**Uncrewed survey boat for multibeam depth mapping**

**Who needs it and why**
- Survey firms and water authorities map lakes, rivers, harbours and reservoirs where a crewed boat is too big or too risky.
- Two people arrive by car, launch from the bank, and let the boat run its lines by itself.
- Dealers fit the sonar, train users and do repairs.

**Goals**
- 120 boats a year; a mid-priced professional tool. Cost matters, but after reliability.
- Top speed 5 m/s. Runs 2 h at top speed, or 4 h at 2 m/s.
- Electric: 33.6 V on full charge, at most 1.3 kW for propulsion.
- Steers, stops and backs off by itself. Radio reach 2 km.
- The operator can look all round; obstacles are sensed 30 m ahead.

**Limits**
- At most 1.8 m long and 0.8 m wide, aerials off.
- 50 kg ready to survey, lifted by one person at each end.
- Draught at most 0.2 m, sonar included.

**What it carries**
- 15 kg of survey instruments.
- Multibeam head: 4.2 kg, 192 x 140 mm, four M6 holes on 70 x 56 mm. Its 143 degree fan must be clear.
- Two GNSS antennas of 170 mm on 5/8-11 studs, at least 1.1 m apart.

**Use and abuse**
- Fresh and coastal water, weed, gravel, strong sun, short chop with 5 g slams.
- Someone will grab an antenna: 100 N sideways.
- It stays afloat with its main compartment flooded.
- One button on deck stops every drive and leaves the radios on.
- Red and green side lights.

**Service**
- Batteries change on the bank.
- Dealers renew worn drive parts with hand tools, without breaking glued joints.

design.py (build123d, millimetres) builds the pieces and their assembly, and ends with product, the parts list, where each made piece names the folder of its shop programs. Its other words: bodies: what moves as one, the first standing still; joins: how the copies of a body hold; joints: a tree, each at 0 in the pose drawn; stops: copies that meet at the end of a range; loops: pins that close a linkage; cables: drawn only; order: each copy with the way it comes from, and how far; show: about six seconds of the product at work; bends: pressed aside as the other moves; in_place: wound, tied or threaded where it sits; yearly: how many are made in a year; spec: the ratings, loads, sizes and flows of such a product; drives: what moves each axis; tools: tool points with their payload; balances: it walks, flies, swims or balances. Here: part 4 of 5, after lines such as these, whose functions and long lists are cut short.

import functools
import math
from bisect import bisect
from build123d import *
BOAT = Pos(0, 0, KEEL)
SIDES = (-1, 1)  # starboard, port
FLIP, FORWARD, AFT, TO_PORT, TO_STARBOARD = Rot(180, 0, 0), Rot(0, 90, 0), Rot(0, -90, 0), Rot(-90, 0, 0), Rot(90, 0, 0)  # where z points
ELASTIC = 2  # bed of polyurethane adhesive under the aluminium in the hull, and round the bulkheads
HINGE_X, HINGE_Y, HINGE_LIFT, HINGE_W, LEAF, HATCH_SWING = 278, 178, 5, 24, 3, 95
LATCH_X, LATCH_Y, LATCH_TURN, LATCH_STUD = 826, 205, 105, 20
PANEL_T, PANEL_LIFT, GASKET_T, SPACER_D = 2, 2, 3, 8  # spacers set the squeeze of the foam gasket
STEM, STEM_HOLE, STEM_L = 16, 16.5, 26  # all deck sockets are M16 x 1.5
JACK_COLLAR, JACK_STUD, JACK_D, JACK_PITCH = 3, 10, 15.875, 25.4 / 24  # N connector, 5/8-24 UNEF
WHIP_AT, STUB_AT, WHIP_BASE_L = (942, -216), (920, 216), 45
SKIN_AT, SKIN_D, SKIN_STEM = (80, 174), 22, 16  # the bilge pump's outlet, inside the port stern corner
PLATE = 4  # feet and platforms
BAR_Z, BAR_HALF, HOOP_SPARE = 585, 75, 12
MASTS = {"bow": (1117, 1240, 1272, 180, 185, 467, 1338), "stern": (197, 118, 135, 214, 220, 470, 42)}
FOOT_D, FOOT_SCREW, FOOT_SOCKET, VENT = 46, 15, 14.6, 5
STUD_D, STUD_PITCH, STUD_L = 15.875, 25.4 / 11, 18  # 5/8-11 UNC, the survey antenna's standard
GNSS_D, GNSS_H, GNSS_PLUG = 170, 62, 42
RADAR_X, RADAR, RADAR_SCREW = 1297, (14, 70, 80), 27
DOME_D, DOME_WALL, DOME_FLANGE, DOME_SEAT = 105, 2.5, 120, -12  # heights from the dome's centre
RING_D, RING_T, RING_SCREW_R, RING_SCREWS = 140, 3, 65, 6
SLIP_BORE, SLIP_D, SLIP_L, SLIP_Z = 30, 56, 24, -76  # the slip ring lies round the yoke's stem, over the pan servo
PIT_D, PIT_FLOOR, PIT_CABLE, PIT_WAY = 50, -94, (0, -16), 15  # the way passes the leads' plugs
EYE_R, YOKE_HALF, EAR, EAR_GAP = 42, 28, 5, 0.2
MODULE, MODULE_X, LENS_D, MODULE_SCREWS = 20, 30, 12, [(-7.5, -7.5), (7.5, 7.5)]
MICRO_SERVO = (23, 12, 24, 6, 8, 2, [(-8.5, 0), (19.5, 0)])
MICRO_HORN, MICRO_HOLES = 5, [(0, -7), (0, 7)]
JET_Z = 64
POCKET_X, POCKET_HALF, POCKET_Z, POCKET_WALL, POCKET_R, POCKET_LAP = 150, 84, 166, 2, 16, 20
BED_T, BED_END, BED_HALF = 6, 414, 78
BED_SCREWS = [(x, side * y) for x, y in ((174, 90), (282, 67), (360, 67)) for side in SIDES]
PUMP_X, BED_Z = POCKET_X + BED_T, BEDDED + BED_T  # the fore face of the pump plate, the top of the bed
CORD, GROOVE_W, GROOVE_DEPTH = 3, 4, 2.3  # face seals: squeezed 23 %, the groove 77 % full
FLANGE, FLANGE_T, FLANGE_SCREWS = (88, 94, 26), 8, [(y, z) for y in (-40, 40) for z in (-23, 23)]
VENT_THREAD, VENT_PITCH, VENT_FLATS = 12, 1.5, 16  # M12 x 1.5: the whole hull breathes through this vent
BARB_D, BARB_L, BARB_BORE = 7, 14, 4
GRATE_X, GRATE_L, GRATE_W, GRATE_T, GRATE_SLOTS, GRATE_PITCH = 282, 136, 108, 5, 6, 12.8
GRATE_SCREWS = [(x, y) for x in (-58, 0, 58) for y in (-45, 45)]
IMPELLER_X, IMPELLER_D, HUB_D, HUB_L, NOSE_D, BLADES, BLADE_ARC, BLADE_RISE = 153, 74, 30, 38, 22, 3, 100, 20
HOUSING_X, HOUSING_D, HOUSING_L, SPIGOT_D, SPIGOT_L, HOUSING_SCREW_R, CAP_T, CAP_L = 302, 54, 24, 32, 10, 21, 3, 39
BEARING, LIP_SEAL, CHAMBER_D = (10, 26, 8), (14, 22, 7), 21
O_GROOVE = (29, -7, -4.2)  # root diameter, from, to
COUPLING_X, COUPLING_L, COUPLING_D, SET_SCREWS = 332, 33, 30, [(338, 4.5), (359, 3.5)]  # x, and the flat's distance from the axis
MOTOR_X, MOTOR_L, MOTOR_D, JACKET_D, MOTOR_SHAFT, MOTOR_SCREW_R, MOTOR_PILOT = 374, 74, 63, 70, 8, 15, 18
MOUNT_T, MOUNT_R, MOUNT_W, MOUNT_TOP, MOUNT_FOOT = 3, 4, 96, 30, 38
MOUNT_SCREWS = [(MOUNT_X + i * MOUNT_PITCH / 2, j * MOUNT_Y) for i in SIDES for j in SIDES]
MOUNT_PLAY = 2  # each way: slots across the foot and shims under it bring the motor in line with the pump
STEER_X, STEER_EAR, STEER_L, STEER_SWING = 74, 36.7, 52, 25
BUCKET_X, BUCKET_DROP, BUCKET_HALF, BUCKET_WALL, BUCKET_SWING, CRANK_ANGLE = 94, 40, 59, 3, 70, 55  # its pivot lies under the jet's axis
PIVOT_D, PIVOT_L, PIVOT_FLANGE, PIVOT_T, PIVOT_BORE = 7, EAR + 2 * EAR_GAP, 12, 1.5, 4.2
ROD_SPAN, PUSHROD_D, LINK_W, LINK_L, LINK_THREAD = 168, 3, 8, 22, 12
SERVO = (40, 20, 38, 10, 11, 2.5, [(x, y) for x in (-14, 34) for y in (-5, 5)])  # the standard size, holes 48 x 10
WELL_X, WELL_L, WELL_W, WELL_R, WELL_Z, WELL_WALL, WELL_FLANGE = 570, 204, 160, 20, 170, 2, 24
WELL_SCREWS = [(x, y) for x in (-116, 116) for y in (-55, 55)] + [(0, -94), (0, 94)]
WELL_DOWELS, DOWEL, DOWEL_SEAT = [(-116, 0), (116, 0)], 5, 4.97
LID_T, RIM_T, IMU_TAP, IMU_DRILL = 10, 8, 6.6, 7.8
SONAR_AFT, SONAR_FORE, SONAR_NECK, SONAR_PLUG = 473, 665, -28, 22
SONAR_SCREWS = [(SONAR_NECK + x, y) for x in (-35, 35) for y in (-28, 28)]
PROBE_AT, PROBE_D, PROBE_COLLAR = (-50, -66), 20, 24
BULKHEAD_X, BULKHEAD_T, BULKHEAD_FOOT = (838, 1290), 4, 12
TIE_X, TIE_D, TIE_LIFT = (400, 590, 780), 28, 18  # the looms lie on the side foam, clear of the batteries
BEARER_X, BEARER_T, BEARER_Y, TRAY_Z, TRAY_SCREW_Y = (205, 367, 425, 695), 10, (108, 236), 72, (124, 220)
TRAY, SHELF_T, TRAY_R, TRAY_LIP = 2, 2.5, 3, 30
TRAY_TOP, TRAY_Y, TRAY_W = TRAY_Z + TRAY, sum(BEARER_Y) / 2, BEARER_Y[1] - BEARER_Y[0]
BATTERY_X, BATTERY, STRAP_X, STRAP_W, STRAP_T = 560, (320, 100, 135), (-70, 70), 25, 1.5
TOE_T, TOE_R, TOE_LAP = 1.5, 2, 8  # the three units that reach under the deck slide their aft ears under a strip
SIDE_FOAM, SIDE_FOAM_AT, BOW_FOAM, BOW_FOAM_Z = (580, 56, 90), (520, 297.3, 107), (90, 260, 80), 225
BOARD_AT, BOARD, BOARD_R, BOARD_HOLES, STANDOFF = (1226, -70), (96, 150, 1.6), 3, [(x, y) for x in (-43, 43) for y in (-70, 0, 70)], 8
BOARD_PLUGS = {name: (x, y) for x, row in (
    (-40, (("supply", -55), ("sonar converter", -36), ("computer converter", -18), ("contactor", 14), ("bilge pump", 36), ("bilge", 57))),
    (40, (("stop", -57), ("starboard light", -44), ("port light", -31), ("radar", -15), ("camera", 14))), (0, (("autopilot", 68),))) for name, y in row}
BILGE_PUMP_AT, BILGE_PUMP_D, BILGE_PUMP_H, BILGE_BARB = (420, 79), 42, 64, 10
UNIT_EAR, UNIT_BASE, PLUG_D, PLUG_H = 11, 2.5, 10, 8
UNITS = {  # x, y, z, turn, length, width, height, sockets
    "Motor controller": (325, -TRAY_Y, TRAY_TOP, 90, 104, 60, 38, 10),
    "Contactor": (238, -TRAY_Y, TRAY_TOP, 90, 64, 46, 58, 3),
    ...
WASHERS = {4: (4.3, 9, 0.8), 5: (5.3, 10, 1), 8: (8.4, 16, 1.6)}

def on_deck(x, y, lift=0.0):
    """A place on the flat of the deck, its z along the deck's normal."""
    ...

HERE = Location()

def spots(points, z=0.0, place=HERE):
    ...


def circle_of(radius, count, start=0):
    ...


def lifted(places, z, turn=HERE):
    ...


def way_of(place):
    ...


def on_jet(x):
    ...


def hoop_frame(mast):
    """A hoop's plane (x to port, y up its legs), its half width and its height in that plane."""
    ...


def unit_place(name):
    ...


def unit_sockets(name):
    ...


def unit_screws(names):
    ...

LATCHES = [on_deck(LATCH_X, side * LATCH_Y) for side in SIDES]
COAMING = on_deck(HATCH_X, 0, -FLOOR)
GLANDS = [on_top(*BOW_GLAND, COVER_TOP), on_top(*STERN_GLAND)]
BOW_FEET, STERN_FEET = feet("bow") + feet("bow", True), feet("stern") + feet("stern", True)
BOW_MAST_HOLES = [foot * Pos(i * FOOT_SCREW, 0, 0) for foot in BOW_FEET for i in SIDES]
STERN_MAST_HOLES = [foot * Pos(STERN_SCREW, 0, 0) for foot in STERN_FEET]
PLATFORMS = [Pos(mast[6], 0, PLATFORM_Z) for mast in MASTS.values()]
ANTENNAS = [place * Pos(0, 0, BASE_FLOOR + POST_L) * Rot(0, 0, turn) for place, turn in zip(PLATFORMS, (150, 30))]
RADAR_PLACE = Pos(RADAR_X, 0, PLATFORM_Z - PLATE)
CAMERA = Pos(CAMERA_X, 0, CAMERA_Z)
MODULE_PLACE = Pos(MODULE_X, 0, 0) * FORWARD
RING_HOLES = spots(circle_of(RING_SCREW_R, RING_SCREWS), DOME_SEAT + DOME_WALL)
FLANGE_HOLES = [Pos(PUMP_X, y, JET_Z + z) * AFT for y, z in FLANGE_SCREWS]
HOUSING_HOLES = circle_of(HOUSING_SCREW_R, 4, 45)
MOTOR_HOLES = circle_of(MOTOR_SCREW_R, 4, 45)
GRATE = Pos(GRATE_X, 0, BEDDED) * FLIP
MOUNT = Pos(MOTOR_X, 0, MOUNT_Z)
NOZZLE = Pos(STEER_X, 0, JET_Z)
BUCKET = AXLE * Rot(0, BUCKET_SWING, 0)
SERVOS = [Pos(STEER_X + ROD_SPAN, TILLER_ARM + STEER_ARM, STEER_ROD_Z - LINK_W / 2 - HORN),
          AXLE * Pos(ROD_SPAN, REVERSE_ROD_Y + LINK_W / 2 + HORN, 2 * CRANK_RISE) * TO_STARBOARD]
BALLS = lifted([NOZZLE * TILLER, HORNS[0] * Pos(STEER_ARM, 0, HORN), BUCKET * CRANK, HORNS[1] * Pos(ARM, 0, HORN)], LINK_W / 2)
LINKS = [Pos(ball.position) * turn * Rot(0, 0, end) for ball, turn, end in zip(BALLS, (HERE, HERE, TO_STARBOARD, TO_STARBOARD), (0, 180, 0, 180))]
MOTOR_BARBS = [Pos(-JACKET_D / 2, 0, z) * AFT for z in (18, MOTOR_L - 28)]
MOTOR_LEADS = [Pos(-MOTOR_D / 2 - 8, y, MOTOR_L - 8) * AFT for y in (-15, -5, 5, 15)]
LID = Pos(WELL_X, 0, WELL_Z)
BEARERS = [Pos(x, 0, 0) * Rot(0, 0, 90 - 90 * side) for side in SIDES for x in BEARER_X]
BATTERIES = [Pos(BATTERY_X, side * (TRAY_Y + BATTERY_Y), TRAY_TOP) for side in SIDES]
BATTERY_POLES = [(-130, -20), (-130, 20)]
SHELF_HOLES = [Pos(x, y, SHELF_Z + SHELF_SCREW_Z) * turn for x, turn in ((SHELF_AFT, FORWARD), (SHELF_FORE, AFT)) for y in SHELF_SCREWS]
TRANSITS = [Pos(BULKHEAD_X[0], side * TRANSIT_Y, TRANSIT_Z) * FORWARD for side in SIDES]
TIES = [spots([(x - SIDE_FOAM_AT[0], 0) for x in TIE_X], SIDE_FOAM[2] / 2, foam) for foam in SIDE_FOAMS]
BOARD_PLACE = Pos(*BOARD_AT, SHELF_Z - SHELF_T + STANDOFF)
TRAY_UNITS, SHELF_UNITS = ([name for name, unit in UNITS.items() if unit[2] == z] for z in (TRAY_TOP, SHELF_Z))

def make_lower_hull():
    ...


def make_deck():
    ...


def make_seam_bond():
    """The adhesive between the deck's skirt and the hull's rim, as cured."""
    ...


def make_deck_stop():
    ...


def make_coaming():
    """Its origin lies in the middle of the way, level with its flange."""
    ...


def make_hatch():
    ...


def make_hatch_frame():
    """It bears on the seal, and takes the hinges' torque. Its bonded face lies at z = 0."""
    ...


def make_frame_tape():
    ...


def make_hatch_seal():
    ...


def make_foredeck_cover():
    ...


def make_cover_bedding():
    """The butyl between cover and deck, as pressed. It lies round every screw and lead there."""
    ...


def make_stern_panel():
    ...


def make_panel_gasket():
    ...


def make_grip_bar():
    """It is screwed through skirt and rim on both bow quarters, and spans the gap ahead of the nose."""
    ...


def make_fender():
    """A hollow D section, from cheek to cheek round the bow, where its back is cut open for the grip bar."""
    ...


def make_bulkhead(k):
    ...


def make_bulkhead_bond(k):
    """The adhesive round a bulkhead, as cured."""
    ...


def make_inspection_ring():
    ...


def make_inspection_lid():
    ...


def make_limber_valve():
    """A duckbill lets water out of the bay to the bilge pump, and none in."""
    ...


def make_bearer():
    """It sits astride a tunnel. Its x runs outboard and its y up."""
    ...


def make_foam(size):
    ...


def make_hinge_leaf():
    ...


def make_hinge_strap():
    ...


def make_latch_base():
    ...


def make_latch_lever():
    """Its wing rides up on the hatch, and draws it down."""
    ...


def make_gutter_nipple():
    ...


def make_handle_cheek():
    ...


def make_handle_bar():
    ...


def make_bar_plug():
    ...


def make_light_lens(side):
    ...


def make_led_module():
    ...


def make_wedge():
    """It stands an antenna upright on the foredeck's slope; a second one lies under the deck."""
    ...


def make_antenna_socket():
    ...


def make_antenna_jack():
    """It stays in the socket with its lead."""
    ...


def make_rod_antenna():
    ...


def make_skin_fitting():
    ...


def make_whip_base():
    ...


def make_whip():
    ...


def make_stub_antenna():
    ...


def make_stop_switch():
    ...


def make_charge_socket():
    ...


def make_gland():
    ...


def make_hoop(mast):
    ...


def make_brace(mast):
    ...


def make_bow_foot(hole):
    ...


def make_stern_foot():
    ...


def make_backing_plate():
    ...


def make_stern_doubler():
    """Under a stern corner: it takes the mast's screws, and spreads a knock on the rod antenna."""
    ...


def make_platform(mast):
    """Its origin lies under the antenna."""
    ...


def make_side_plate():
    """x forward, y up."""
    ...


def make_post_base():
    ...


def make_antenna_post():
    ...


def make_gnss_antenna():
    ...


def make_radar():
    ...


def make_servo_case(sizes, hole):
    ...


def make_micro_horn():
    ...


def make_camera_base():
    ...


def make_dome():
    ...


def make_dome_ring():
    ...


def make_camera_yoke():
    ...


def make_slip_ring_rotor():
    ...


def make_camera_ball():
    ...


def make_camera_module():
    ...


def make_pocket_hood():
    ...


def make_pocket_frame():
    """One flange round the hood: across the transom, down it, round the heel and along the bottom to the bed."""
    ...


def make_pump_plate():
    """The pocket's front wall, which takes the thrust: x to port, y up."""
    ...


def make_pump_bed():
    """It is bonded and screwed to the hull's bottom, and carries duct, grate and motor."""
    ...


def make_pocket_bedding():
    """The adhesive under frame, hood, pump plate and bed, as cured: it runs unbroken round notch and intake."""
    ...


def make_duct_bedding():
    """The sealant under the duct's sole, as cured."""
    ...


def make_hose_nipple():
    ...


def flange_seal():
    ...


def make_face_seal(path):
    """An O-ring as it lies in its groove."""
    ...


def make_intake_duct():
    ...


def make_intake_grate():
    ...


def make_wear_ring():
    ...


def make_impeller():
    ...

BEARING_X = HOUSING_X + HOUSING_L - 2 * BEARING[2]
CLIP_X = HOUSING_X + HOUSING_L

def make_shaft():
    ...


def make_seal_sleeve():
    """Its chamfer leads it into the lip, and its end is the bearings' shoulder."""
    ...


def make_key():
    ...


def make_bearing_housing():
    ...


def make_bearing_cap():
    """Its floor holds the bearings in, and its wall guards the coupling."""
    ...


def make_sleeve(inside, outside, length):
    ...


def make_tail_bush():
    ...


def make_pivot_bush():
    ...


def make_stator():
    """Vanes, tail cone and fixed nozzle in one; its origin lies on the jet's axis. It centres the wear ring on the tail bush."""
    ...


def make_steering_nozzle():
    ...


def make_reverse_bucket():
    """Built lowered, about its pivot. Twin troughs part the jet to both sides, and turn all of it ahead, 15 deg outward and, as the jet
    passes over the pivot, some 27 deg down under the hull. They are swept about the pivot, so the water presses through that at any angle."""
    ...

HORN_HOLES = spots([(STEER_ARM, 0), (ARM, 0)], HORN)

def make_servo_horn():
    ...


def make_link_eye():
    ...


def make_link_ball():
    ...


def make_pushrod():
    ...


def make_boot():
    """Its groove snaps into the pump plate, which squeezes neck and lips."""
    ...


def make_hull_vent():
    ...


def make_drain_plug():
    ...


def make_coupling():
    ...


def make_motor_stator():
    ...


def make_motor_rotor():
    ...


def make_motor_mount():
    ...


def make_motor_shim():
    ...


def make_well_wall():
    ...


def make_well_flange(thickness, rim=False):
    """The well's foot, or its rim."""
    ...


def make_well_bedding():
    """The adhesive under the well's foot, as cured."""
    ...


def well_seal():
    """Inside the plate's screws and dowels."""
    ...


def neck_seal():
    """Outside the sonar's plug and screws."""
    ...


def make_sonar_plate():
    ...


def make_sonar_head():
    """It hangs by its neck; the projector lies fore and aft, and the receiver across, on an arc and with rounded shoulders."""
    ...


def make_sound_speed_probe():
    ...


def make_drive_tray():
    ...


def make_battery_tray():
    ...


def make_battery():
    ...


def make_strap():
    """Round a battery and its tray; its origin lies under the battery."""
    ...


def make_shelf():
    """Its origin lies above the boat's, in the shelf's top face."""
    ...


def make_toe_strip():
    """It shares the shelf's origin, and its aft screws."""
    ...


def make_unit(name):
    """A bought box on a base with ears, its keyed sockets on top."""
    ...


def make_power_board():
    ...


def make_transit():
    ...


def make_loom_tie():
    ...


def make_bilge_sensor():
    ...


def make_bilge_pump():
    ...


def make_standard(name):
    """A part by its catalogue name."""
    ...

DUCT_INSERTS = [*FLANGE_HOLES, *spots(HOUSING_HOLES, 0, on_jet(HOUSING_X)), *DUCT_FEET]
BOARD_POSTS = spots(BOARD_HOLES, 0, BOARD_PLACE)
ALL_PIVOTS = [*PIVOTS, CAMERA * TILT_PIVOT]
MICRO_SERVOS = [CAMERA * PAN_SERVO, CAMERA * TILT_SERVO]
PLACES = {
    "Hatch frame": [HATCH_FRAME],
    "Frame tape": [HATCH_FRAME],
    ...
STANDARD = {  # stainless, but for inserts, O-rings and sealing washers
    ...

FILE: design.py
    "Bow mast screw": ("ISO7380 M5x18", lifted(BOW_MAST_HOLES, PLATE)),
    "Stern mast screw": ("ISO7380 M5x16", lifted(STERN_MAST_HOLES, PLATE)),
    "Post screw": ("ISO4762 M8x30", lifted(PLATFORMS, -PLATE, FLIP)),
    "Radar screw": ("ISO7380 M4x10", spots([(0, side * RADAR_SCREW) for side in SIDES], PLATE, RADAR_PLACE)),
    "Dome insert": ("INSERT M3x5", [CAMERA * place for place in RING_HOLES]),
    "Dome screw": ("ISO7380 M3x8", [CAMERA * place for place in lifted(RING_HOLES, RING_T)]),
    "Dome O-ring": ("ORING 108x2", [CAMERA * Pos(0, 0, DOME_SEAT - 0.8)]),
    "Micro servo screw": ("TAPPING 2.2x6.5", [place for servo in MICRO_SERVOS for place in spots(MICRO_SERVO[6], MICRO_SERVO[5] - MICRO_SERVO[4], servo)]),
    "Horn screw": ("ISO4762 M2x8", [place for servo in MICRO_SERVOS for place in spots(MICRO_HOLES, MICRO_HORN + EAR, servo)]),
    "Module screw": ("ISO4762 M2x8", spots(MODULE_SCREWS, EAR, CAMERA * MODULE_PLACE)),
    "Pivot insert": ("INSERT M4x8", ALL_PIVOTS),
    "Pivot screw": ("ISO7380 M4x16", lifted(ALL_PIVOTS, PIVOT_L + PIVOT_T)),
    "Duct insert": ("INSERT M4x8", DUCT_INSERTS),
    "Grate screw": ("ISO10642 M4x20", spots(GRATE_SCREWS, GRATE_T, GRATE)),
    "Stator screw": ("ISO4762 M4x20", lifted(FLANGE_HOLES, PUMP_X - POCKET_X + FLANGE_T)),
    "Housing screw": ("ISO4762 M4x35", spots(HOUSING_HOLES, CAP_T, on_jet(CLIP_X))),
    "Housing O-ring": ("ORING 29x2", [on_jet(HOUSING_X + sum(O_GROOVE[1:]) / 2)]),
    "Shaft clip": ("DIN6799 8", [on_jet(CLIP_X)]),
    "Impeller washer": ("ISO7089 M8", [on_jet(IMPELLER_X) * FLIP]),
    "Impeller nut": ("ISO10511 M8", [on_jet(IMPELLER_X - WASHERS[8][2]) * FLIP]),
    "Coupling screw": ("ISO4026 M4x10", [Pos(x, 0, JET_Z + flat + 10) for x, flat in SET_SCREWS]),
    "Motor screw": ("ISO4762 M4x10", lifted(spots(MOTOR_HOLES, -MOUNT_T, on_jet(MOTOR_X)), 0, FLIP)),
    "Mount screw": ("ISO4762 M4x12", spots(MOUNT_SCREWS, MOUNT_T + MOUNT_PLAY, MOUNT)),
    "Servo screw": ("TAPPING 3.5x13", [place for servo in SERVOS for place in spots(SERVO[6], SERVO[5] - SERVO[4], servo)]),
    "Link insert": ("INSERT M3x5", lifted(BALLS[::2], -LINK_W / 2)),
    "Link screw": ("ISO4762 M3x12", lifted(BALLS, LINK_W / 2)),
    "Rod nut": ("ISO4032 M3", [link * FORWARD * Pos(0, 0, LINK_L) for link in LINKS]),
    "Well dowel": ("ISO2338 5x16", spots(WELL_DOWELS, -RIM_T, LID)),
    "Well screw": ("ISO4762 M6x18", spots(WELL_SCREWS, LID_T, LID)),
    "Sonar screw": ("ISO4762 M6x20", spots(SONAR_SCREWS, LID_T, LID)),
    "Probe nut": ("ISO4035 M16x1.5", [LID * Pos(*PROBE_AT, LID_T)]),
    "Inertial screw": ("ISO7380 M4x8", unit_screws(["Inertial unit"])),
    "Tray screw": ("TAPPING 3.5x13", [bearer * Pos(0, y, TRAY_TOP) for bearer in BEARERS for y in TRAY_SCREW_Y]),
    "Tray stud": ("STUD M4x12", lifted(unit_screws(TRAY_UNITS), -UNIT_BASE - TRAY)),
    "Shelf clinch nut": ("CLINCH M4", lifted(unit_screws(SHELF_UNITS), -UNIT_BASE - SHELF_T, FLIP)),
    "Unit screw": ("ISO7380 M4x8", unit_screws(SHELF_UNITS)),
    "Unit nut": ("ISO10511 M4", unit_screws(TRAY_UNITS)),
    "Shelf screw": ("ISO7380 M4x16", lifted(SHELF_HOLES[:3], SHELF_T + TOE_T) + lifted(SHELF_HOLES[3:], SHELF_T)),
    "Shelf washer": ("ISO7089 M4", lifted(SHELF_HOLES, -BULKHEAD_T, FLIP)),
    "Shelf nut": ("ISO10511 M4", lifted(SHELF_HOLES, -BULKHEAD_T - WASHERS[4][2], FLIP)),
    "Board standoff": ("STANDOFF M3x8", lifted(BOARD_POSTS, -STANDOFF)),
    "Board screw": ("ISO7380 M3x6", lifted(BOARD_POSTS, BOARD[2])),
}
PLACES |= {name: places for name, (_, places) in STANDARD.items()}


def each(name, piece=None):
    piece = piece or make_standard(STANDARD[name][0])
    return [BOAT * place * piece for place in PLACES[name]]


if __name__ == "__main__":
    assembly = Compound(children=[
        BOAT * make_lower_hull(),  # Lower hull-1
        BOAT * make_deck(),  # Deck-1
        BOAT * COAMING * make_coaming(),  # Coaming-1
        BOAT * make_hatch(),  # Hatch-1
        BOAT * make_foredeck_cover(),  # Foredeck cover-1
        BOAT * make_fender(),  # Fender-1
        BOAT * make_grip_bar(),  # Grip bar-1
        BOAT * make_seam_bond(),  # Seam bond-1
        BOAT * make_pocket_hood(),  # Pocket hood-1
        BOAT * make_pocket_frame(),  # Pocket frame-1
        BOAT * make_pocket_bedding(),  # Pocket bedding-1
        BOAT * make_intake_duct(),  # Intake duct-1
        *each("Hatch frame", make_hatch_frame()),  # Hatch frame
        *each("Frame tape", make_frame_tape()),  # Frame tape
        *each("Deck stop", make_deck_stop()),  # Deck stop
        *each("Hatch seal", make_hatch_seal()),  # Hatch seal
        *each("Cover bedding", make_cover_bedding()),  # Cover bedding
        *each("Stern panel", make_stern_panel()),  # Stern panel
        *each("Panel gasket", make_panel_gasket()),  # Panel gasket
        *each("Panel spacer", make_sleeve(WASHERS[4][0], SPACER_D, PANEL_LIFT)),  # Panel spacer
        *each("Aft bulkhead", make_bulkhead(0)),  # Aft bulkhead
        *each("Fore bulkhead", make_bulkhead(1)),  # Fore bulkhead
        *each("Aft bulkhead bond", make_bulkhead_bond(0)),  # Aft bulkhead bond
        *each("Fore bulkhead bond", make_bulkhead_bond(1)),  # Fore bulkhead bond
        *each("Inspection ring", make_inspection_ring()),  # Inspection ring
        *each("Inspection lid", make_inspection_lid()),  # Inspection lid
        *each("Limber valve", make_limber_valve()),  # Limber valve
        *each("Bearer", make_bearer()),  # Bearer
        *each("Side foam", make_foam(SIDE_FOAM)),  # Side foam
        *each("Bow foam", make_foam(BOW_FOAM)),  # Bow foam
        *each("Hinge leaf", make_hinge_leaf()),  # Hinge leaf
        *each("Hinge strap", make_hinge_strap()),  # Hinge strap
        *each("Latch base", make_latch_base()),  # Latch base
        *each("Latch lever", make_latch_lever()),  # Latch lever
        *each("Gutter nipple", make_gutter_nipple()),  # Gutter nipple
        *each("Handle cheek", make_handle_cheek()),  # Handle cheek
        *each("Handle bar", make_handle_bar()),  # Handle bar
        *each("Bar plug", make_bar_plug()),  # Bar plug
        *each("Starboard lens", make_light_lens(-1)),  # Starboard lens
        *each("Port lens", make_light_lens(1)),  # Port lens
        *each("LED module", make_led_module()),  # LED module
        *each("Wedge", make_wedge()),  # Wedge
        *each("Antenna socket", make_antenna_socket()),  # Antenna socket
        *each("Antenna jack", make_antenna_jack()),  # Antenna jack
        *each("Rod antenna", make_rod_antenna()),  # Rod antenna
        *each("Whip base", make_whip_base()),  # Whip base
        *each("Whip", make_whip()),  # Whip
        *each("Stub antenna", make_stub_antenna()),  # Stub antenna
        *each("Stop switch", make_stop_switch()),  # Stop switch
        *each("Charge socket", make_charge_socket()),  # Charge socket
        *each("Cable gland", make_gland()),  # Cable gland
        *each("Skin fitting", make_skin_fitting()),  # Skin fitting
        *each("Bow hoop", make_hoop("bow")),  # Bow hoop
        *each("Stern hoop", make_hoop("stern")),  # Stern hoop
        *each("Bow brace", make_brace("bow")),  # Bow brace
        *each("Stern brace", make_brace("stern")),  # Stern brace
        *each("Bow hoop foot", make_bow_foot(VENT)),  # Bow hoop foot
        *each("Bow brace foot", make_bow_foot(FOOT_SOCKET)),  # Bow brace foot
        *each("Stern foot", make_stern_foot()),  # Stern foot
        *each("Backing plate", make_backing_plate()),  # Backing plate
        *each("Stern doubler", make_stern_doubler()),  # Stern doubler
        *each("Bow platform", make_platform("bow")),  # Bow platform
        *each("Stern platform", make_platform("stern")),  # Stern platform
        *each("Side plate", make_side_plate()),  # Side plate
        *each("Post base", make_post_base()),  # Post base
        *each("Antenna post", make_antenna_post()),  # Antenna post
        *each("GNSS antenna", make_gnss_antenna()),  # GNSS antenna
        *each("Radar", make_radar()),  # Radar
        *each("Camera base", make_camera_base()),  # Camera base
        *each("Dome", make_dome()),  # Dome
        *each("Dome ring", make_dome_ring()),  # Dome ring
        *each("Camera yoke", make_camera_yoke()),  # Camera yoke
        *each("Slip ring stator", make_sleeve(SLIP_BORE + 6.4, SLIP_D, SLIP_L - 2.2)),  # Slip ring stator
        *each("Slip ring rotor", make_slip_ring_rotor()),  # Slip ring rotor
        *each("Camera ball", make_camera_ball()),  # Camera ball
        *each("Camera module", make_camera_module()),  # Camera module
        *each("Micro servo case", make_servo_case(MICRO_SERVO, 2.4)),  # Micro servo case
        *each("Micro servo horn", make_micro_horn()),  # Micro servo horn
        *each("Pump plate", make_pump_plate()),  # Pump plate
        *each("Pump bed", make_pump_bed()),  # Pump bed
        *each("Bond spacer", make_sleeve(WASHERS[4][0], SPACER_D, ELASTIC)),  # Bond spacer
        *each("Hose nipple", make_hose_nipple()),  # Hose nipple
        *each("Hose clip", make_sleeve(BARB_D, BARB_D + 1.2, 4)),  # Hose clip
        *each("Flange O-ring", make_face_seal(flange_seal())),  # Flange O-ring
        *each("Duct bedding", make_duct_bedding()),  # Duct bedding
        *each("Intake grate", make_intake_grate()),  # Intake grate
        *each("Wear ring", make_wear_ring()),  # Wear ring
        *each("Impeller", make_impeller()),  # Impeller
        *each("Shaft", make_shaft()),  # Shaft
        *each("Key", make_key()),  # Key
        *each("Bearing housing", make_bearing_housing()),  # Bearing housing
        *each("Bearing cap", make_bearing_cap()),  # Bearing cap
        *each("Bearing inner ring", make_sleeve(BEARING[0], 15.1, BEARING[2])),  # Bearing inner ring
        *each("Bearing outer ring", make_sleeve(15.6, *BEARING[1:])),  # Bearing outer ring
        *each("Lip seal", make_sleeve(*LIP_SEAL)),  # Lip seal
        *each("Seal sleeve", make_seal_sleeve()),  # Seal sleeve
        *each("Tail bush", make_tail_bush()),  # Tail bush
        *each("Stator", make_stator()),  # Stator
        *each("Steering nozzle", make_steering_nozzle()),  # Steering nozzle
        *each("Reverse bucket", make_reverse_bucket()),  # Reverse bucket
        *each("Pivot bush", make_pivot_bush()),  # Pivot bush
        *each("Servo case", make_servo_case(SERVO, 4.2)),  # Servo case
        *each("Servo horn", make_servo_horn()),  # Servo horn
        *each("Link eye", make_link_eye()),  # Link eye
        *each("Link ball", make_link_ball()),  # Link ball
        *each("Pushrod", make_pushrod()),  # Pushrod
        *each("Boot", make_boot()),  # Boot
        *each("Drain plug", make_drain_plug()),  # Drain plug
        *each("Hull vent", make_hull_vent()),  # Hull vent
        *each("Coupling", make_coupling()),  # Coupling
        *each("Motor stator", make_motor_stator()),  # Motor stator
        *each("Motor rotor", make_motor_rotor()),  # Motor rotor
        *each("Motor mount", make_motor_mount()),  # Motor mount
        *each("Motor shim", make_motor_shim()),  # Motor shim
        *each("Well wall", make_well_wall()),  # Well wall
        *each("Well foot", make_well_flange(WELL_WALL)),  # Well foot
        *each("Well bedding", make_well_bedding()),  # Well bedding
        *each("Well rim", make_well_flange(RIM_T, rim=True)),  # Well rim
        *each("Well O-ring", make_face_seal(well_seal())),  # Well O-ring
        *each("Neck O-ring", make_face_seal(neck_seal())),  # Neck O-ring
        *each("Sonar plate", make_sonar_plate()),  # Sonar plate
        *each("Sonar head", make_sonar_head()),  # Sonar head
        *each("Sound speed probe", make_sound_speed_probe()),  # Sound speed probe
        *each("Drive tray", make_drive_tray()),  # Drive tray
        *each("Battery tray", make_battery_tray()),  # Battery tray
        *each("Battery", make_battery()),  # Battery
        *each("Strap", make_strap()),  # Strap
        *each("Shelf", make_shelf()),  # Shelf
        *each("Toe strip", make_toe_strip()),  # Toe strip
        *each("Power board", make_power_board()),  # Power board
        *each("Cable transit", make_transit()),  # Cable transit
        *each("Loom tie", make_loom_tie()),  # Loom tie
        *each("Bilge sensor", make_bilge_sensor()),  # Bilge sensor
        *each("Bilge pump", make_bilge_pump()),  # Bilge pump
        *each("Bilge hose clip", make_sleeve(BILGE_BARB, BILGE_BARB + 1.2, 5)),  # Bilge hose clip
        *each("Motor controller", make_unit("Motor controller")),  # Motor controller
        *each("Contactor", make_unit("Contactor")),  # Contactor
        *each("Servo supply", make_unit("Servo supply")),  # Servo supply
        *each("Combiner", make_unit("Combiner")),  # Combiner
        *each("Main fuse", make_unit("Main fuse")),  # Main fuse
        *each("Inertial unit", make_unit("Inertial unit")),  # Inertial unit
        *each("Survey computer", make_unit("Survey computer")),  # Survey computer
        *each("Radio", make_unit("Radio")),  # Radio
        *each("Radio bridge", make_unit("Radio bridge")),  # Radio bridge
        *each("Sonar converter", make_unit("Sonar converter")),  # Sonar converter
        *each("Computer converter", make_unit("Computer converter")),  # Computer converter
        *each("Autopilot", make_unit("Autopilot")),  # Autopilot
        *each("RTK receiver", make_unit("RTK receiver")),  # RTK receiver
        *each("Ethernet switch", make_unit("Ethernet switch")),  # Ethernet switch
        *each("Shell insert"),  # Shell insert
        *each("Cover washer"),  # Cover washer
        *each("Cover screw"),  # Cover screw
        *each("Panel washer"),  # Panel washer
        *each("Panel screw"),  # Panel screw
        *each("Hinge screw"),  # Hinge screw
        *each("Strap screw"),  # Strap screw
        *each("Hinge washer"),  # Hinge washer
        *each("Hinge nut"),  # Hinge nut
        *each("Strap nut"),  # Strap nut
        *each("Latch washer"),  # Latch washer
        *each("Latch nut"),  # Latch nut
        *each("Handle washer"),  # Handle washer
        *each("Handle screw"),  # Handle screw
        *each("Grip screw"),  # Grip screw
        *each("Keel screw"),  # Keel screw
        *each("Foot nut"),  # Foot nut
        *each("Bar set screw"),  # Bar set screw
        *each("Socket nut"),  # Socket nut
        *each("Gland nut"),  # Gland nut
        *each("Bow mast screw"),  # Bow mast screw
        *each("Stern mast screw"),  # Stern mast screw
        *each("Post screw"),  # Post screw
        *each("Radar screw"),  # Radar screw
        *each("Dome insert"),  # Dome insert
        *each("Dome screw"),  # Dome screw
        *each("Dome O-ring"),  # Dome O-ring
        *each("Micro servo screw"),  # Micro servo screw
        *each("Horn screw"),  # Horn screw
        *each("Module screw"),  # Module screw
        *each("Pivot insert"),  # Pivot insert
        *each("Pivot screw"),  # Pivot screw
        *each("Duct insert"),  # Duct insert
        *each("Grate screw"),  # Grate screw
        *each("Stator screw"),  # Stator screw
        *each("Housing screw"),  # Housing screw
        *each("Housing O-ring"),  # Housing O-ring
        *each("Shaft clip"),  # Shaft clip
        *each("Impeller washer"),  # Impeller washer
        *each("Impeller nut"),  # Impeller nut
        *each("Coupling screw"),  # Coupling screw
        *each("Motor screw"),  # Motor screw
        *each("Mount screw"),  # Mount screw
        *each("Servo screw"),  # Servo screw
        *each("Link insert"),  # Link insert
        *each("Link screw"),  # Link screw
        *each("Rod nut"),  # Rod nut
        *each("Well dowel"),  # Well dowel
        *each("Well screw"),  # Well screw
        *each("Sonar screw"),  # Sonar screw
        *each("Probe nut"),  # Probe nut
        *each("Inertial screw"),  # Inertial screw
        *each("Tray screw"),  # Tray screw
        *each("Tray stud"),  # Tray stud
        *each("Shelf clinch nut"),  # Shelf clinch nut
        *each("Unit screw"),  # Unit screw
        *each("Unit nut"),  # Unit nut
        *each("Shelf screw"),  # Shelf screw
        *each("Shelf washer"),  # Shelf washer
        *each("Shelf nut"),  # Shelf nut
        *each("Board standoff"),  # Board standoff
        *each("Board screw"),  # Board screw
    ])


# ==== The product

def named(name, *which):
    """The names of a piece's copies, or of some of them."""
    return [f"{name}-{k}" for k in which or range(1, len(PLACES.get(name, [HERE])) + 1)]


def place_of(copy):
    name, k = copy.rsplit("-", 1)
    return PLACES.get(name, [HERE])[int(k) - 1]


def numbers(vector):
    return [round(c, 4) for c in vector]


def at(place):
    return numbers((BOAT * place).position)


def made(folder, material, finish, **words):
    return {"folder": folder, "material": material, "finish": finish, **words}


def bought(name, material, finish, grams, **words):
    return {"bought": name, "material": material, "finish": finish, "grams": grams, **words}


def thread(d, pitch, place, depth, male=False):
    """A thread down the z of a place."""
    return {"male": male, "d": d, "pitch": pitch, "from": numbers(place.position), "to": numbers((place * Pos(0, 0, -depth)).position)}


def stem(length=STEM_L):
    return [thread(STEM, 1.5, HERE, length, True)]


def put(copies, way, travel):
    return {"put": copies, "from": numbers(Vector(way).normalized()), "travel": travel}


def axially(copies, travel, way=1):
    """Steps that bring copies in along their own z, those that come the same way together."""
    ways = {}
    for copy in copies:
        ways.setdefault(tuple(numbers(way_of(place_of(copy)) * way)), []).append(copy)
    return [put(group, direction, travel) for direction, group in ways.items()]


def group(name, first, *steps):
    return {"group": name, "steps": [{"put": [first]}, *steps]}


def joined(kind, copies, *to):
    """Joins each copy to the one piece given, or to each its own."""
    return [[copy, other, kind] for copy, other in zip(copies, to * len(copies))]


def hinge(name, on, moves, place, axis=None, **words):
    return {"name": name, "type": "hinge", "on": on, "moves": moves, "at": at(place), "axis": numbers(Vector(axis or way_of(place))), **words}


def mast_steps(mast, feet_copies):
    name = mast.title()
    braces = named(f"{name} brace")
    return [f"{name} hoop-1", put(braces, -Plane(place_of(braces[0])).x_dir, 30), *axially(feet_copies, 20, -1), put(named(f"{name} platform"), ABOVE, 20)]


def pivoted(copy, way, k):
    """The steps that hang nozzle or bucket on its two pivots, and put its ball link on."""
    link, pivots = 2 * k + 1, (2 * k + 1, 2 * k + 2)
    return [put([copy], way, 90), *axially(named("Pivot bush", *pivots), 8), *axially(named("Pivot screw", *pivots), 18), *axially(named("Link insert", k + 1), 8),
            put(named("Link eye", link) + named("Link ball", link), way_of(BALLS[2 * k]), 8), *axially(named("Link screw", link), 14)]


def socket(name, k):
    return unit_place(name) * Pos(*unit_sockets(name)[k], UNITS[name][6] + PLUG_H)


def plug(name):
    return BOARD_PLACE * Pos(*BOARD_PLUGS[name], BOARD[2])


def lane(side, k, first=0):
    """Points of the k-th cable in the loom that runs outboard of a battery, from its first tie on and through the aft bulkhead."""
    y, z = [(0, 0), *circle_of(9.5, 7)][k]
    middles = [beyond(tie, TIE_LIFT) for tie in TIES[side > 0][first:]] + [beyond(TRANSITS[side > 0], x) for x in (-12, 20)]
    return [p + (0, y, z) for p in (middles[0] + (-34, -side * 12, 8), *middles, Vector(950, side * 222, 222))]


def lead(d, finish, start, *way, bodies=()):
    """A cable from one socket, along points, into another. Without points it arches over."""
    *way, end = way
    ends = [start.position, end.position]
    way = way or [(ends[0] + ends[1]) / 2 + Vector(0, 0, abs(ends[0].Z - ends[1].Z) / 2 + 5 * d + 14)]
    points = [ends[0], *map(Vector, way), ends[1]]
    runs = [(b - a).normalized() for a, b in zip(points, points[1:])]
    headings = [way_of(start), *((a + b).normalized() for a, b in zip(runs, runs[1:])), -way_of(end)]
    return {"d": d, "finish": finish, "through": [[body, at(Pos(p)), numbers(h)] for body, p, h in zip([*bodies, *["hull"] * len(points)], points, headings)]}


def beyond(place, by):
    return (place * Pos(0, 0, by)).position


def stem_end(place, length=STEM_L):
    return place * Pos(0, 0, -length) * FLIP


def down_the_leg(mast):
    """Points of a cable that is clipped inside a mast's port leg, from the top down."""
    plane, half, tall = hoop_frame(mast)
    knee, aside = MASTS[mast][4], -14 if mast == "bow" else 14
    return [plane.from_local_coords(p) for p in ((BAR_HALF + 30, tall - 26, aside), (half - 19, knee - 14, aside / 2), (half - 17, 100, 0))]


def through_gland(k, shift=0.0):
    return [(GLANDS[k] * Pos(0, shift, z)).position for z in (36, 16, -14, -34)]


def by_camera(*points):
    return [(CAMERA * Pos(p)).position for p in points]


ABOVE, BELOW, AHEAD, ASTERN = (0, 0, 1), (0, 0, -1), (1, 0, 0), (-1, 0, 0)
STAINLESS, ALLOY, SHEET, NYLON = "stainless steel 316", "aluminium 6061-T6", "aluminium 5052-H32", "PA12"
ORANGE, BLACK, WHITE, COATED, STEEL = "#f57f17 plastic", "black plastic", "white plastic", "black paint", "stainless steel"
RED_LEAD, BLACK_LEAD, GREY_LEAD, HOSE = "red rubber", "black rubber", "grey rubber", "blue rubber"
TORQUE_HINGE = "torque strap hinge 110 x 24, 5 N m, stop at 95 deg"
TURN_LATCH = "turn latch with friction pivot, M8 stud"
MOTOR = "sensored brushless motor 63 x 74, 33.6 V 1300 W 230 rpm/V, water jacket, thermistor"
HULL_SERVO = "waterproof servo 40 x 20, 7.4 V 3.5 A stall, 4 N m, with a 44 mm aluminium horn"
SLIP_RING = "through-bore slip ring 30 x 56 x 24, 8 ways of 2 A, for 100 Mbit Ethernet"
INSPECTION = "screw-out inspection port 115, with O-ring"
ADHESIVE = "elastic marine polyurethane adhesive, on primer"
CAMERA_SERVO = "micro bus servo 23 x 12, 5 V 0.6 A, 0.22 N m, 360 deg encoder"
BALL_LINK = "ball link M3"
SHAFT_BEARING = "sealed stainless ball bearing 6000-2RS, 10 x 26 x 8"
POLES = [spots(BATTERY_POLES, BATTERY[2] + PLUG_H, battery) for battery in BATTERIES]

MOTOR_ENDS = [on_jet(MOTOR_X) * place for place in MOTOR_LEADS + lifted(MOTOR_BARBS, 12)]
GNSS_PLUGS = [antenna * Pos(GNSS_PLUG, 0, 4) * FLIP for antenna in ANTENNAS]
SONAR_TOP = LID * Pos(SONAR_NECK, 0, LID_T + 14)
DECK_PLATES, HULL_PLATES = named("Backing plate")[:len(BOW_FEET)], named("Backing plate")[len(BOW_FEET):]
TRAY_STUDS = [[copy for copy in named("Tray stud") if side * place_of(copy).position.Y > 0] for side in SIDES]
SLIP_TOPS, SLIP_FEET = ([CAMERA * Pos(x, y, z) * turn for x, y in ends] for ends, z, turn in (
    (((-21, -4), (-21, 4)), SLIP_Z + SLIP_L, HERE), (((-2, -20.5), (2, -20.5)), SLIP_Z, FLIP)))
PIT_WAYS = [by_camera(*((x, PIT_CABLE[1] - 3, z) for z in (PIT_FLOOR - 2, PIT_FLOOR - 30))) for x in (-2, 2)]

product = {
    "name": "Uncrewed multibeam survey boat, 1.6 m",
    "yearly": 120,
    "balances": True,
    "pieces": {
        "Lower hull": made("lower_hull", "ASA", BLACK),
        "Deck": made("deck", "ASA", ORANGE),
        "Coaming": made("coaming", "ASA", ORANGE),
        "Hatch": made("hatch", "ASA", ORANGE),
        "Foredeck cover": made("foredeck_cover", "ASA", WHITE),
        "Hatch frame": made("hatch_frame", SHEET, "aluminium"),
        "Hatch seal": made("hatch_seal", "foam", BLACK_LEAD),
        "Deck stop": made("deck_stop", "ASA", BLACK),
        "Grip bar": made("grip_bar", ALLOY, COATED),
        "Stern panel": made("stern_panel", SHEET, "white paint"),
        "Panel gasket": made("panel_gasket", "foam", BLACK_LEAD),
        "Aft bulkhead": made("aft_bulkhead", "ASA", BLACK),
        "Fore bulkhead": made("fore_bulkhead", "ASA", BLACK),
        "Bearer": made("bearer", "ASA", BLACK),
        "Side foam": made("side_foam", "foam", WHITE),
        "Bow foam": made("bow_foam", "foam", WHITE),
        "Handle cheek": made("handle_cheek", ALLOY, "grey paint"),
        "Handle bar": made("handle_bar", ALLOY, "aluminium"),
        "Starboard lens": made("starboard_lens", "resin", "#0a9a4a plastic"),
        "Port lens": made("port_lens", "resin", "#c81e1e plastic"),
        "Wedge": made("wedge", NYLON, BLACK),
        "Antenna socket": made("antenna_socket", ALLOY, "aluminium"),
        "Bow hoop": made("bow_hoop", STAINLESS, COATED),
        "Stern hoop": made("stern_hoop", STAINLESS, COATED),
        "Bow brace": made("bow_brace", STAINLESS, COATED),
        "Stern brace": made("stern_brace", STAINLESS, COATED),
        "Bow hoop foot": made("bow_hoop_foot", STAINLESS, COATED),
        "Bow brace foot": made("bow_brace_foot", STAINLESS, COATED),
        "Stern foot": made("stern_foot", STAINLESS, COATED),
        "Bow platform": made("bow_platform", STAINLESS, COATED),
        "Stern platform": made("stern_platform", STAINLESS, COATED),
        "Side plate": made("side_plate", STAINLESS, COATED),
        "Backing plate": made("backing_plate", STAINLESS, STEEL),
        "Stern doubler": made("stern_doubler", ALLOY, "aluminium"),
        "Post base": made("post_base", ALLOY, COATED),
        "Antenna post": made("antenna_post", STAINLESS, STEEL),
        "Camera base": made("camera_base", "ASA", BLACK),
        "Dome ring": made("dome_ring", SHEET, COATED),
        "Camera yoke": made("camera_yoke", NYLON, BLACK),
        "Camera ball": made("camera_ball", NYLON, BLACK),
        "Pocket hood": made("pocket_hood", SHEET, COATED),
        "Pocket frame": made("pocket_frame", SHEET, COATED),
        "Pump plate": made("pump_plate", SHEET, COATED),
        "Pump bed": made("pump_bed", SHEET, COATED),
        "Intake duct": made("intake_duct", NYLON, BLACK),
        "Intake grate": made("intake_grate", STAINLESS, STEEL),
        "Wear ring": made("wear_ring", STAINLESS, STEEL),
        "Impeller": made("impeller", STAINLESS, STEEL),
        "Shaft": made("shaft", STAINLESS, STEEL),
        "Bearing housing": made("bearing_housing", ALLOY, "aluminium"),
        "Bearing cap": made("bearing_cap", ALLOY, "aluminium"),
        "Tail bush": made("tail_bush", "acetal (POM)", WHITE),
        "Stator": made("stator", NYLON, "grey plastic"),
        "Steering nozzle": made("steering_nozzle", NYLON, "grey plastic"),
        "Reverse bucket": made("reverse_bucket", NYLON, "grey plastic"),
        "Pivot bush": made("pivot_bush", STAINLESS, STEEL),
        "Pushrod": made("pushrod", STAINLESS, STEEL),
        "Motor mount": made("motor_mount", SHEET, "aluminium"),
        "Motor shim": made("motor_shim", SHEET, "aluminium"),
        "Well wall": made("well_wall", SHEET, COATED),
        "Well foot": made("well_foot", SHEET, COATED),
        "Well rim": made("well_rim", SHEET, COATED),
        "Sonar plate": made("sonar_plate", ALLOY, "aluminium"),
        "Drive tray": made("drive_tray", SHEET, "aluminium"),
        "Battery tray": made("battery_tray", SHEET, "aluminium"),
        "Shelf": made("shelf", SHEET, "aluminium"),
        "Toe strip": made("toe_strip", SHEET, "aluminium"),
        "Power board": made("power_board", "FR4", "green plastic"),

        "Fender": bought("hollow D fender 38 x 46, by the metre", "rubber EPDM", "#1c1d20 rubber", 2100),
        "Cover bedding": bought("non-setting butyl bedding tape", "rubber", WHITE, 65),
        **{name: bought(ADHESIVE, "rubber", BLACK_LEAD, grams)
           for name, grams in (("Seam bond", 390), ("Aft bulkhead bond", 19), ("Fore bulkhead bond", 19), ("Pocket bedding", 111), ("Well bedding", 47))},
        "Duct bedding": bought("removable polysulphide bedding sealant", "rubber", BLACK_LEAD, 22),
        "Frame tape": bought("acrylic foam bonding tape 1.1", "foam", GREY_LEAD, 47),
        "Bond spacer": bought("nylon spacer 4.3 x 8 x 2", "PA6", WHITE, 0.1),
        "Inspection ring": bought(INSPECTION, "ABS", WHITE, 35),
        "Inspection lid": bought(INSPECTION, "ABS", WHITE, 45),
        "Limber valve": bought("snap-in duckbill drain valve for a 12 mm hole", "rubber EPDM", BLACK_LEAD, 1),
        "Panel spacer": bought("nylon spacer 4.3 x 8 x 2", "PA6", WHITE, 0.1),
        "Hinge leaf": bought(TORQUE_HINGE, STAINLESS, STEEL, 18),
        "Hinge strap": bought(TORQUE_HINGE, STAINLESS, STEEL, 44),
        "Latch base": bought(TURN_LATCH, STAINLESS, STEEL, 14, threads=[thread(8, 1.25, HERE, LATCH_STUD, True)]),
        "Latch lever": bought(TURN_LATCH, STAINLESS, STEEL, 26),
        "Bar plug": bought("ribbed tube plug 18 x 2", "TPE", "grey plastic", 1),
        "Gutter nipple": bought("hose nipple 6", "PVC", BLACK, 1),
        "LED module": bought("potted LED module 12 V 1 W", "PC", WHITE, 3),
        "Antenna jack": bought("N jack M16 IP68, with sealing ring and a lead to an SMA plug", "brass C360", "nickel", 35,
                               threads=[*stem(STEM), thread(JACK_D, JACK_PITCH, Pos(0, 0, JACK_COLLAR + JACK_STUD), JACK_STUD, True)]),
        "Rod antenna": bought("glass-fibre omni antenna 5.8 GHz, 20 x 475, N plug", "PVC", "#707a80 plastic", 130, threads=[thread(JACK_D, JACK_PITCH, FLIP, JACK_STUD + 2)]),
        "Skin fitting": bought("skin fitting M16 for 10 mm hose, with sealing ring and non-return flap", "PA6", WHITE, 5, threads=stem(SKIN_STEM)),
        "Whip base": bought("whip antenna deck mount, M16, with sealing ring", "PA6", BLACK, 70, threads=[*stem(), thread(6, 1, Pos(0, 0, WHIP_BASE_L), 12)]),
        "Whip": bought("UHF whip with loading coil, 630 long", STAINLESS, "#8a9096 paint", 90, threads=[thread(6, 1, HERE, 10, True)]),
        "Stub antenna": bought("4G stub antenna, M16 panel mount, with sealing ring", "PA6", BLACK, 40, threads=stem()),
        "Stop switch": bought("latching stop button 12 V 3 A IP67, M16", "PA6", "#2e3440 plastic", 30, threads=stem()),
        "Charge socket": bought("charging socket 2-pole 10 A IP68 with cap, M16", "PA6", "#2e3440 plastic", 20, threads=stem()),
        "Cable gland": bought("cable gland M16 x 1.5 IP68, long thread, with sealing ring and an insert for its leads", "PA6", BLACK, 7, threads=stem(15)),
        "GNSS antenna": bought("GNSS survey antenna 170, 5 V 45 mA, 5/8-11", "ASA", WHITE, 400, threads=[thread(STUD_D, STUD_PITCH, FLIP, STUD_L + 2)]),
        "Radar": bought("millimetre-wave radar 77 GHz, 30 m, 12 V 2.5 W, IP67", "PBT-GF30", BLACK, 110, threads=[thread(4, 0.7, Pos(0, side * RADAR_SCREW, 0), 8) for side in SIDES]),
        "Dome": bought("optical camera dome 105, flanged", "PC", "clear", 65),
        "Camera module": bought("network camera module 1080p, PoE 2 W", "PC", BLACK, 18, threads=[thread(2, 0.4, place, 5) for place in spots(MODULE_SCREWS)]),
        "Micro servo case": bought(CAMERA_SERVO, "PA6", BLACK, 11),
        "Micro servo horn": bought(CAMERA_SERVO, ALLOY, "aluminium", 2, threads=[thread(2, 0.4, place, MICRO_HORN / 2) for place in spots(MICRO_HOLES, MICRO_HORN)]),
        "Slip ring stator": bought(SLIP_RING, "PBT-GF30", BLACK, 55),
        "Slip ring rotor": bought(SLIP_RING, "PBT-GF30", BLACK, 20),
        "Key": bought("parallel key DIN 6885 A 3 x 3 x 20", STAINLESS, STEEL, 1.4),
        "Bearing inner ring": bought(SHAFT_BEARING, "stainless steel 420", STEEL, 6),
        "Bearing outer ring": bought(SHAFT_BEARING, "stainless steel 420", STEEL, 13),
        "Lip seal": bought("double-lip shaft seal 14 x 22 x 7, stainless spring", "rubber NBR", BLACK_LEAD, 3),
        "Seal sleeve": bought("stainless inner ring 10 x 14 x 20 for shaft seals, hardened 58 HRC and plunge-ground", "stainless steel 420", STEEL, 12),
        "Servo case": bought(HULL_SERVO, ALLOY, COATED, 70),
        "Servo horn": bought(HULL_SERVO, ALLOY, "red paint", 7, threads=[thread(3, 0.5, place, 4) for place in HORN_HOLES]),
        "Link eye": bought(BALL_LINK, "PA6", BLACK, 1, threads=[thread(3, 0.5, FORWARD * Pos(0, 0, LINK_L), LINK_THREAD)]),
        "Link ball": bought(BALL_LINK, STAINLESS, STEEL, 1),
        "Hose nipple": bought("hose nipple M6 with sealing ring and duckbill non-return valve, for 6 mm hose", "PA6", BLACK, 1, threads=[thread(6, 1, HERE, 5, True)]),
        "Hose clip": bought("spring band clip for 6 x 8 hose", "stainless spring steel 301", STEEL, 0.4, flexible=True),
        "Boot": bought("pushrod seal for a 16 mm hole: bellows with greased lips that slide on a 3 mm rod", "rubber CR", BLACK_LEAD, 4),
        "Bilge hose clip": bought("spring band clip for 10 x 13 hose", "stainless spring steel 301", STEEL, 0.8, flexible=True),
        "Hull vent": bought("screw-in membrane vent M12 x 1.5, 4 l/min at 70 mbar, IP68, with sealing ring", "PA6", BLACK, 2, threads=[thread(VENT_THREAD, VENT_PITCH, HERE, BED_T, True)]),
        **{f"{name} O-ring": bought(f"O-ring {bore} x {CORD}, 70 Shore", "rubber NBR", BLACK_LEAD, round(0.028 * bore, 1)) for name, bore in (("Flange", 96), ("Well", 225), ("Neck", 88))},  # stretched 2 to 3 %, they stay in their grooves
        "Drain plug": bought("wing drain plug M8 with bonded seal", "PA6", BLACK, 2, threads=[thread(8, 1.25, HERE, BED_T, True)]),
        "Coupling": bought("Oldham coupling 30 x 33, bores 8 and 10, 7 N m, for 1 mm of offset", ALLOY, "aluminium", 55,
                           threads=[thread(4, 0.7, Pos(-COUPLING_D / 2, 0, x - COUPLING_X) * AFT, 10) for x, _ in SET_SCREWS]),
        "Motor stator": bought(MOTOR, ALLOY, "#2450a0 paint", 780, threads=[thread(4, 0.7, place, 8) for place in lifted(spots(MOTOR_HOLES), 0, FLIP)]),
        "Motor rotor": bought(MOTOR, STAINLESS, STEEL, 320),
        "Sonar head": bought("multibeam sonar head 400 kHz, 512 beams, 24 V 50 W", ALLOY, "#3c4044 paint", 4200, threads=[thread(6, 1, place, 14) for place in spots(SONAR_SCREWS)]),
        "Sound speed probe": bought("surface sound speed probe 24 V 0.5 W, with an O-ring in its collar", STAINLESS, STEEL, 250, threads=[thread(STEM, 1.5, Pos(0, 0, LID_T + 14), LID_T + 14, True)]),
        "Battery": bought("sealed lithium pack 8S 33.6 V 50 Ah with switch, BMS protection, thermistor and 60 A fuse", "ABS", "#2a2e33 plastic", 7000),
        "Strap": bought("webbing strap 25 with cam buckle", "fabric", "yellow fabric", 40),
        "Cable transit": bought("multi-cable grommet 38", "rubber EPDM", BLACK_LEAD, 8),
        "Loom tie": bought("hook-and-loop cable tie on an adhesive base 28 x 28", "fabric", "black fabric", 3),
        "Bilge sensor": bought("bilge water sensor 5 V", "PVC", WHITE, 15),
        "Bilge pump": bought("automatic bilge pump 12 V 10 W, 13 l/min, with level switch and strainer", "ABS", "#2450a0 plastic", 150),
        "Motor controller": bought("potted water-cooled motor controller 33.6 V 100 A, soft start, push-in hose fittings", ALLOY, "#2450a0 paint", 380),
        "Combiner": bought("dual ideal-diode combiner 33.6 V 80 A with fused 15 A tap and charge input", ALLOY, COATED, 240),
        "Contactor": bought("sealed contactor 48 V 100 A, coil 12 V 4 W", "PA6-GF30", BLACK, 190),
        "Servo supply": bought("potted servo supply 18-36 V to 7.4 V 10 A, with 5 A input fuse and two 5 A servo sockets", ALLOY, COATED, 75),
        "Main fuse": bought("MIDI fuse 58 V 70 A in a covered holder", "PA6", "red plastic", 60),
        "Inertial unit": bought("inertial navigation unit 24 V 5 W", ALLOY, "#b02020 paint", 420),
        "Survey computer": bought("fanless industrial computer 12 V 25 W", ALLOY, COATED, 1000),
        "Radio": bought("UHF handset and correction radio with 4G modem 5 V 5 W", ALLOY, "aluminium", 190),
        "Radio bridge": bought("5.8 GHz radio bridge 2 x 2, PoE 8 W", ALLOY, "aluminium", 330),
        "Sonar converter": bought("isolated converter 18-36 V to 24 V 100 W", ALLOY, "aluminium", 220),
        "Computer converter": bought("isolated converter 18-36 V to 12 V 60 W", ALLOY, "aluminium", 200),
        "Autopilot": bought("autopilot 5 V 2.5 W", ALLOY, COATED, 100),
        "RTK receiver": bought("dual-antenna RTK receiver 5 V 2 W", ALLOY, "aluminium", 170),
        "Ethernet switch": bought("Ethernet switch 12 V 15 W with PoE", ALLOY, "grey paint", 170),
        **{name: {"bought": standard, **({} if standard.startswith(("INSERT", "ORING", "NYLON")) else {"finish": STEEL})} for name, (standard, _) in STANDARD.items()},
    },
    "bodies": {
        "hull": ["Lower hull-1"],
        "rotor": [copy for name in ("Shaft", "Seal sleeve", "Impeller", "Key", "Impeller washer", "Impeller nut", "Shaft clip", "Bearing inner ring", "Coupling", "Coupling screw", "Motor rotor") for copy in named(name)],
        "nozzle": ["Steering nozzle-1", "Link insert-1", "Link ball-1", "Link screw-1"],
        "steering rod": ["Pushrod-1", *named("Link eye", 1, 2), *named("Rod nut", 1, 2)],
        "steering horn": ["Servo horn-1", "Link ball-2", "Link screw-2"],
        "bucket": ["Reverse bucket-1", "Link insert-2", "Link ball-3", "Link screw-3"],
        "reverse rod": ["Pushrod-2", *named("Link eye", 3, 4), *named("Rod nut", 3, 4)],
        "reverse horn": ["Servo horn-2", "Link ball-4", "Link screw-4"],
        "yoke": ["Camera yoke-1", "Slip ring rotor-1", *named("Micro servo horn"), *named("Horn screw")],
        "ball": ["Camera ball-1", "Camera module-1", *named("Module screw"), "Micro servo case-2", *named("Micro servo screw", 3, 4), "Pivot insert-5", "Pivot bush-5", "Pivot screw-5"],
        "hatch": ["Hatch-1", "Hatch frame-1", "Frame tape-1", *named("Hinge strap"), *named("Strap screw"), *named("Strap nut")],
        "starboard latch": ["Latch lever-1"],
        "port latch": ["Latch lever-2"],
    },
    "joins": [
        # Thick elastic adhesive joins the mouldings, and the pocket and the well to the hull: 40 K strains it by a quarter at the ends of the bed.
        # Small pieces lie in structural adhesive. Hinges, latches, sockets, wedges, cheeks, grip bar and mast feet are bedded in butyl,
        # which seals their holes and holds nothing.
        *(join for shell in ("Lower hull-1", "Deck-1") for join in joined("glue", ["Seam bond-1", "Aft bulkhead bond-1", "Fore bulkhead bond-1"], shell)),
        *joined("glue", ["Aft bulkhead-1", "Fore bulkhead-1"], "Aft bulkhead bond-1", "Fore bulkhead bond-1"),
        *joined("glue", ["Lower hull-1", "Pocket frame-1", "Pocket hood-1", "Pump plate-1", "Pump bed-1", *named("Bond spacer")[:len(BED_SCREWS)]], "Pocket bedding-1"),
        *joined("glue", ["Lower hull-1", "Well foot-1", *named("Bond spacer")[len(BED_SCREWS):]], "Well bedding-1"),
        *joined("glue", ["Pump bed-1", "Intake duct-1"], "Duct bedding-1"),
        *joined("glue", ["Bilge sensor-1", "Bilge pump-1", *named("Bearer"), *named("Side foam"), *HULL_PLATES], "Lower hull-1"),
        *joined("glue", ["Coaming-1", "Fender-1", *named("Deck stop"), *DECK_PLATES, *named("Stern doubler")], "Deck-1"),
        ["Fender-1", "Grip bar-1", "glue"],
        ["Inspection ring-1", "Aft bulkhead-1", "glue"],
        ["Seal sleeve-1", "Shaft-1", "glue"],  # retaining compound, which seals its bore too
        *joined("glue", ["Slip ring stator-1", "Slip ring rotor-1"], "Camera base-1", "Camera yoke-1"),
        *joined("glue", ["Hatch seal-1", "Gutter nipple-1"], "Coaming-1"),
        *joined("glue", ["Camera base-1", "Starboard lens-1", "Port lens-1"], "Foredeck cover-1"),
        *joined("glue", named("LED module"), "Starboard lens-1", "Port lens-1"),
        *joined("glue", named("Loom tie"), *sorted(named("Side foam") * len(TIE_X))),
        ["Bow foam-1", "Fore bulkhead-1", "glue"],
        *joined("glue", ["Hatch frame-1", "Hatch-1"], "Frame tape-1"),
        # TIG; the seams on the pocket's bonded faces are dressed flush
        *joined("weld", [*named("Bow brace"), *named("Bow hoop foot"), "Bow platform-1"], "Bow hoop-1"),
        *joined("weld", named("Bow brace foot"), *named("Bow brace")),
        *joined("weld", [*named("Stern brace"), *named("Stern foot", 1, 2), "Stern platform-1", "Side plate-1"], "Stern hoop-1"),
        *joined("weld", named("Stern foot", 3, 4), *named("Stern brace")),
        *joined("weld", ["Pump plate-1", "Pocket frame-1"], "Pocket hood-1"),
        *joined("weld", ["Pocket frame-1", "Pump bed-1"], "Pump plate-1"),
        ["Pump bed-1", "Pocket frame-1", "weld"],
        *joined("weld", ["Well foot-1", "Well rim-1"], "Well wall-1"),
        # the knurled brass inserts are melted in with a hot tip
        *joined("press", named("Shell insert"), "Deck-1"),
        *joined("press", named("Duct insert"), "Intake duct-1"),
        *joined("press", named("Dome insert"), "Camera base-1"),
        *joined("press", named("Pivot insert", 1, 2, 3, 4), "Stator-1"),
        *joined("press", ["Pivot insert-5", *named("Link insert")], "Camera ball-1", "Steering nozzle-1", "Reverse bucket-1"),
        # the bearings' seats are light ones, j5 and K7; shoulders, cap and clip hold the rings
        *joined("press", named("Bearing outer ring"), "Bearing housing-1"),
        *joined("press", named("Bearing inner ring"), "Shaft-1"),
        # pressed in: the bush is knurled, the plugs are ribbed; studs, nuts and standoffs clinch themselves
        *joined("press", ["Tail bush-1", "Lip seal-1"], "Stator-1", "Bearing housing-1"),
        *joined("press", named("Well dowel"), "Well rim-1"),
        *joined("press", named("Bar plug"), "Handle bar-1"),
        *joined("press", named("Board standoff") + named("Shelf clinch nut"), "Shelf-1"),
        *joined("press", named("Foot nut"), "Well foot-1"),
        *(join for k, studs in enumerate(TRAY_STUDS) for join in joined("press", studs, f"Drive tray-{k + 1}")),
        *joined("snap", [*named("Cable transit"), "Limber valve-1"], "Aft bulkhead-1"),
        *joined("snap", named("Boot"), "Pump plate-1"),
        ["Shaft clip-1", "Shaft-1", "snap"],
        *joined("clamp", named("Hose clip"), "Intake duct-1", *named("Hose nipple"), "Motor stator-1", "Motor stator-1", "Gutter nipple-1"),
        *joined("clamp", named("Bilge hose clip"), "Bilge pump-1", "Skin fitting-1"),
        # the straps are drawn tight by their cam buckles
        *joined("tie", named("Strap"), "Battery-1", "Battery-1", "Battery-2", "Battery-2"),
        *joined("tie", named("Strap"), "Battery tray-1", "Battery tray-1", "Battery tray-2", "Battery tray-2"),
    ],
    "joints": [
        hinge("impeller", "hull", "rotor", on_jet(BEARING_X)),
        hinge("steering", "hull", "nozzle", NOZZLE, range=[-STEER_SWING, STEER_SWING]),
        hinge("steering link", "nozzle", "steering rod", BALLS[0]),
        hinge("steering servo", "hull", "steering horn", SERVOS[0]),
        hinge("reverse", "hull", "bucket", BUCKET * TO_STARBOARD, range=[0, BUCKET_SWING]),
        hinge("reverse link", "bucket", "reverse rod", BALLS[2]),
        hinge("reverse servo", "hull", "reverse horn", SERVOS[1]),
        hinge("camera pan", "hull", "yoke", CAMERA, range=[-175, 175]),
        hinge("camera tilt", "yoke", "ball", CAMERA * TO_STARBOARD, range=[0, 90]),
        *(hinge(f"{side} latch", "hull", f"{side} latch", LATCHES[k], range=[0, LATCH_TURN], holds_by=[f"Latch base-{k + 1}", f"Latch lever-{k + 1}"]) for k, side in enumerate(("starboard", "port"))),
        hinge("hatch", "hull", "hatch", on_deck(HINGE_X, 0, HINGE_LIFT) * TO_STARBOARD, range=[0, HATCH_SWING],
              after={"starboard latch": LATCH_TURN, "port latch": LATCH_TURN}, holds_by=["Hinge leaf-1", "Hinge strap-1"]),
    ],
    "stops": [{"joint": "hatch", "at": HATCH_SWING, "between": ["Hinge strap-1", "Hinge leaf-1"]}],
    "bends": [["Boot-1", "Pushrod-1"], ["Boot-2", "Pushrod-2"]],  # each bellows leans with its rod
    "loops": [{"between": [f"{name} rod", f"{name} horn"], "at": at(ball), "axis": numbers(way_of(ball))} for name, ball in (("steering", BALLS[1]), ("reverse", BALLS[3]))],
    # At 5800 rpm the jet moves 17 l/s and gives 100 N at 5 m/s for 1.25 kW, a third of which the sonar head takes; the packs then last 2 h.
    # Full helm asks 2.3 N m of the nozzle, and 1 N m of its servo, whose 18 mm horn drives a 32 mm tiller. The bucket asks only its friction, 1.2 N m.
    "drives": [
        {"joint": "impeller", "by": ["Motor stator-1", "Motor rotor-1"], "rated": 2, "peak": 4, "speed": 36000},
        {"joint": "steering", "by": ["Servo case-1", "Servo horn-1"], "rated": 3.5, "peak": 7, "speed": 110},
        {"joint": "reverse", "by": ["Servo case-2", "Servo horn-2"], "rated": 2, "peak": 4, "speed": 200},
        {"joint": "camera pan", "by": ["Micro servo case-1", "Micro servo horn-1"], "rated": 0.08, "peak": 0.22, "speed": 60},
        {"joint": "camera tilt", "by": ["Micro servo horn-2", "Micro servo case-2"], "rated": 0.08, "peak": 0.22, "speed": 30},
    ],
    "tools": [{"on": "Sonar plate-1", "at": at(LID), "payload_kg": 15}],
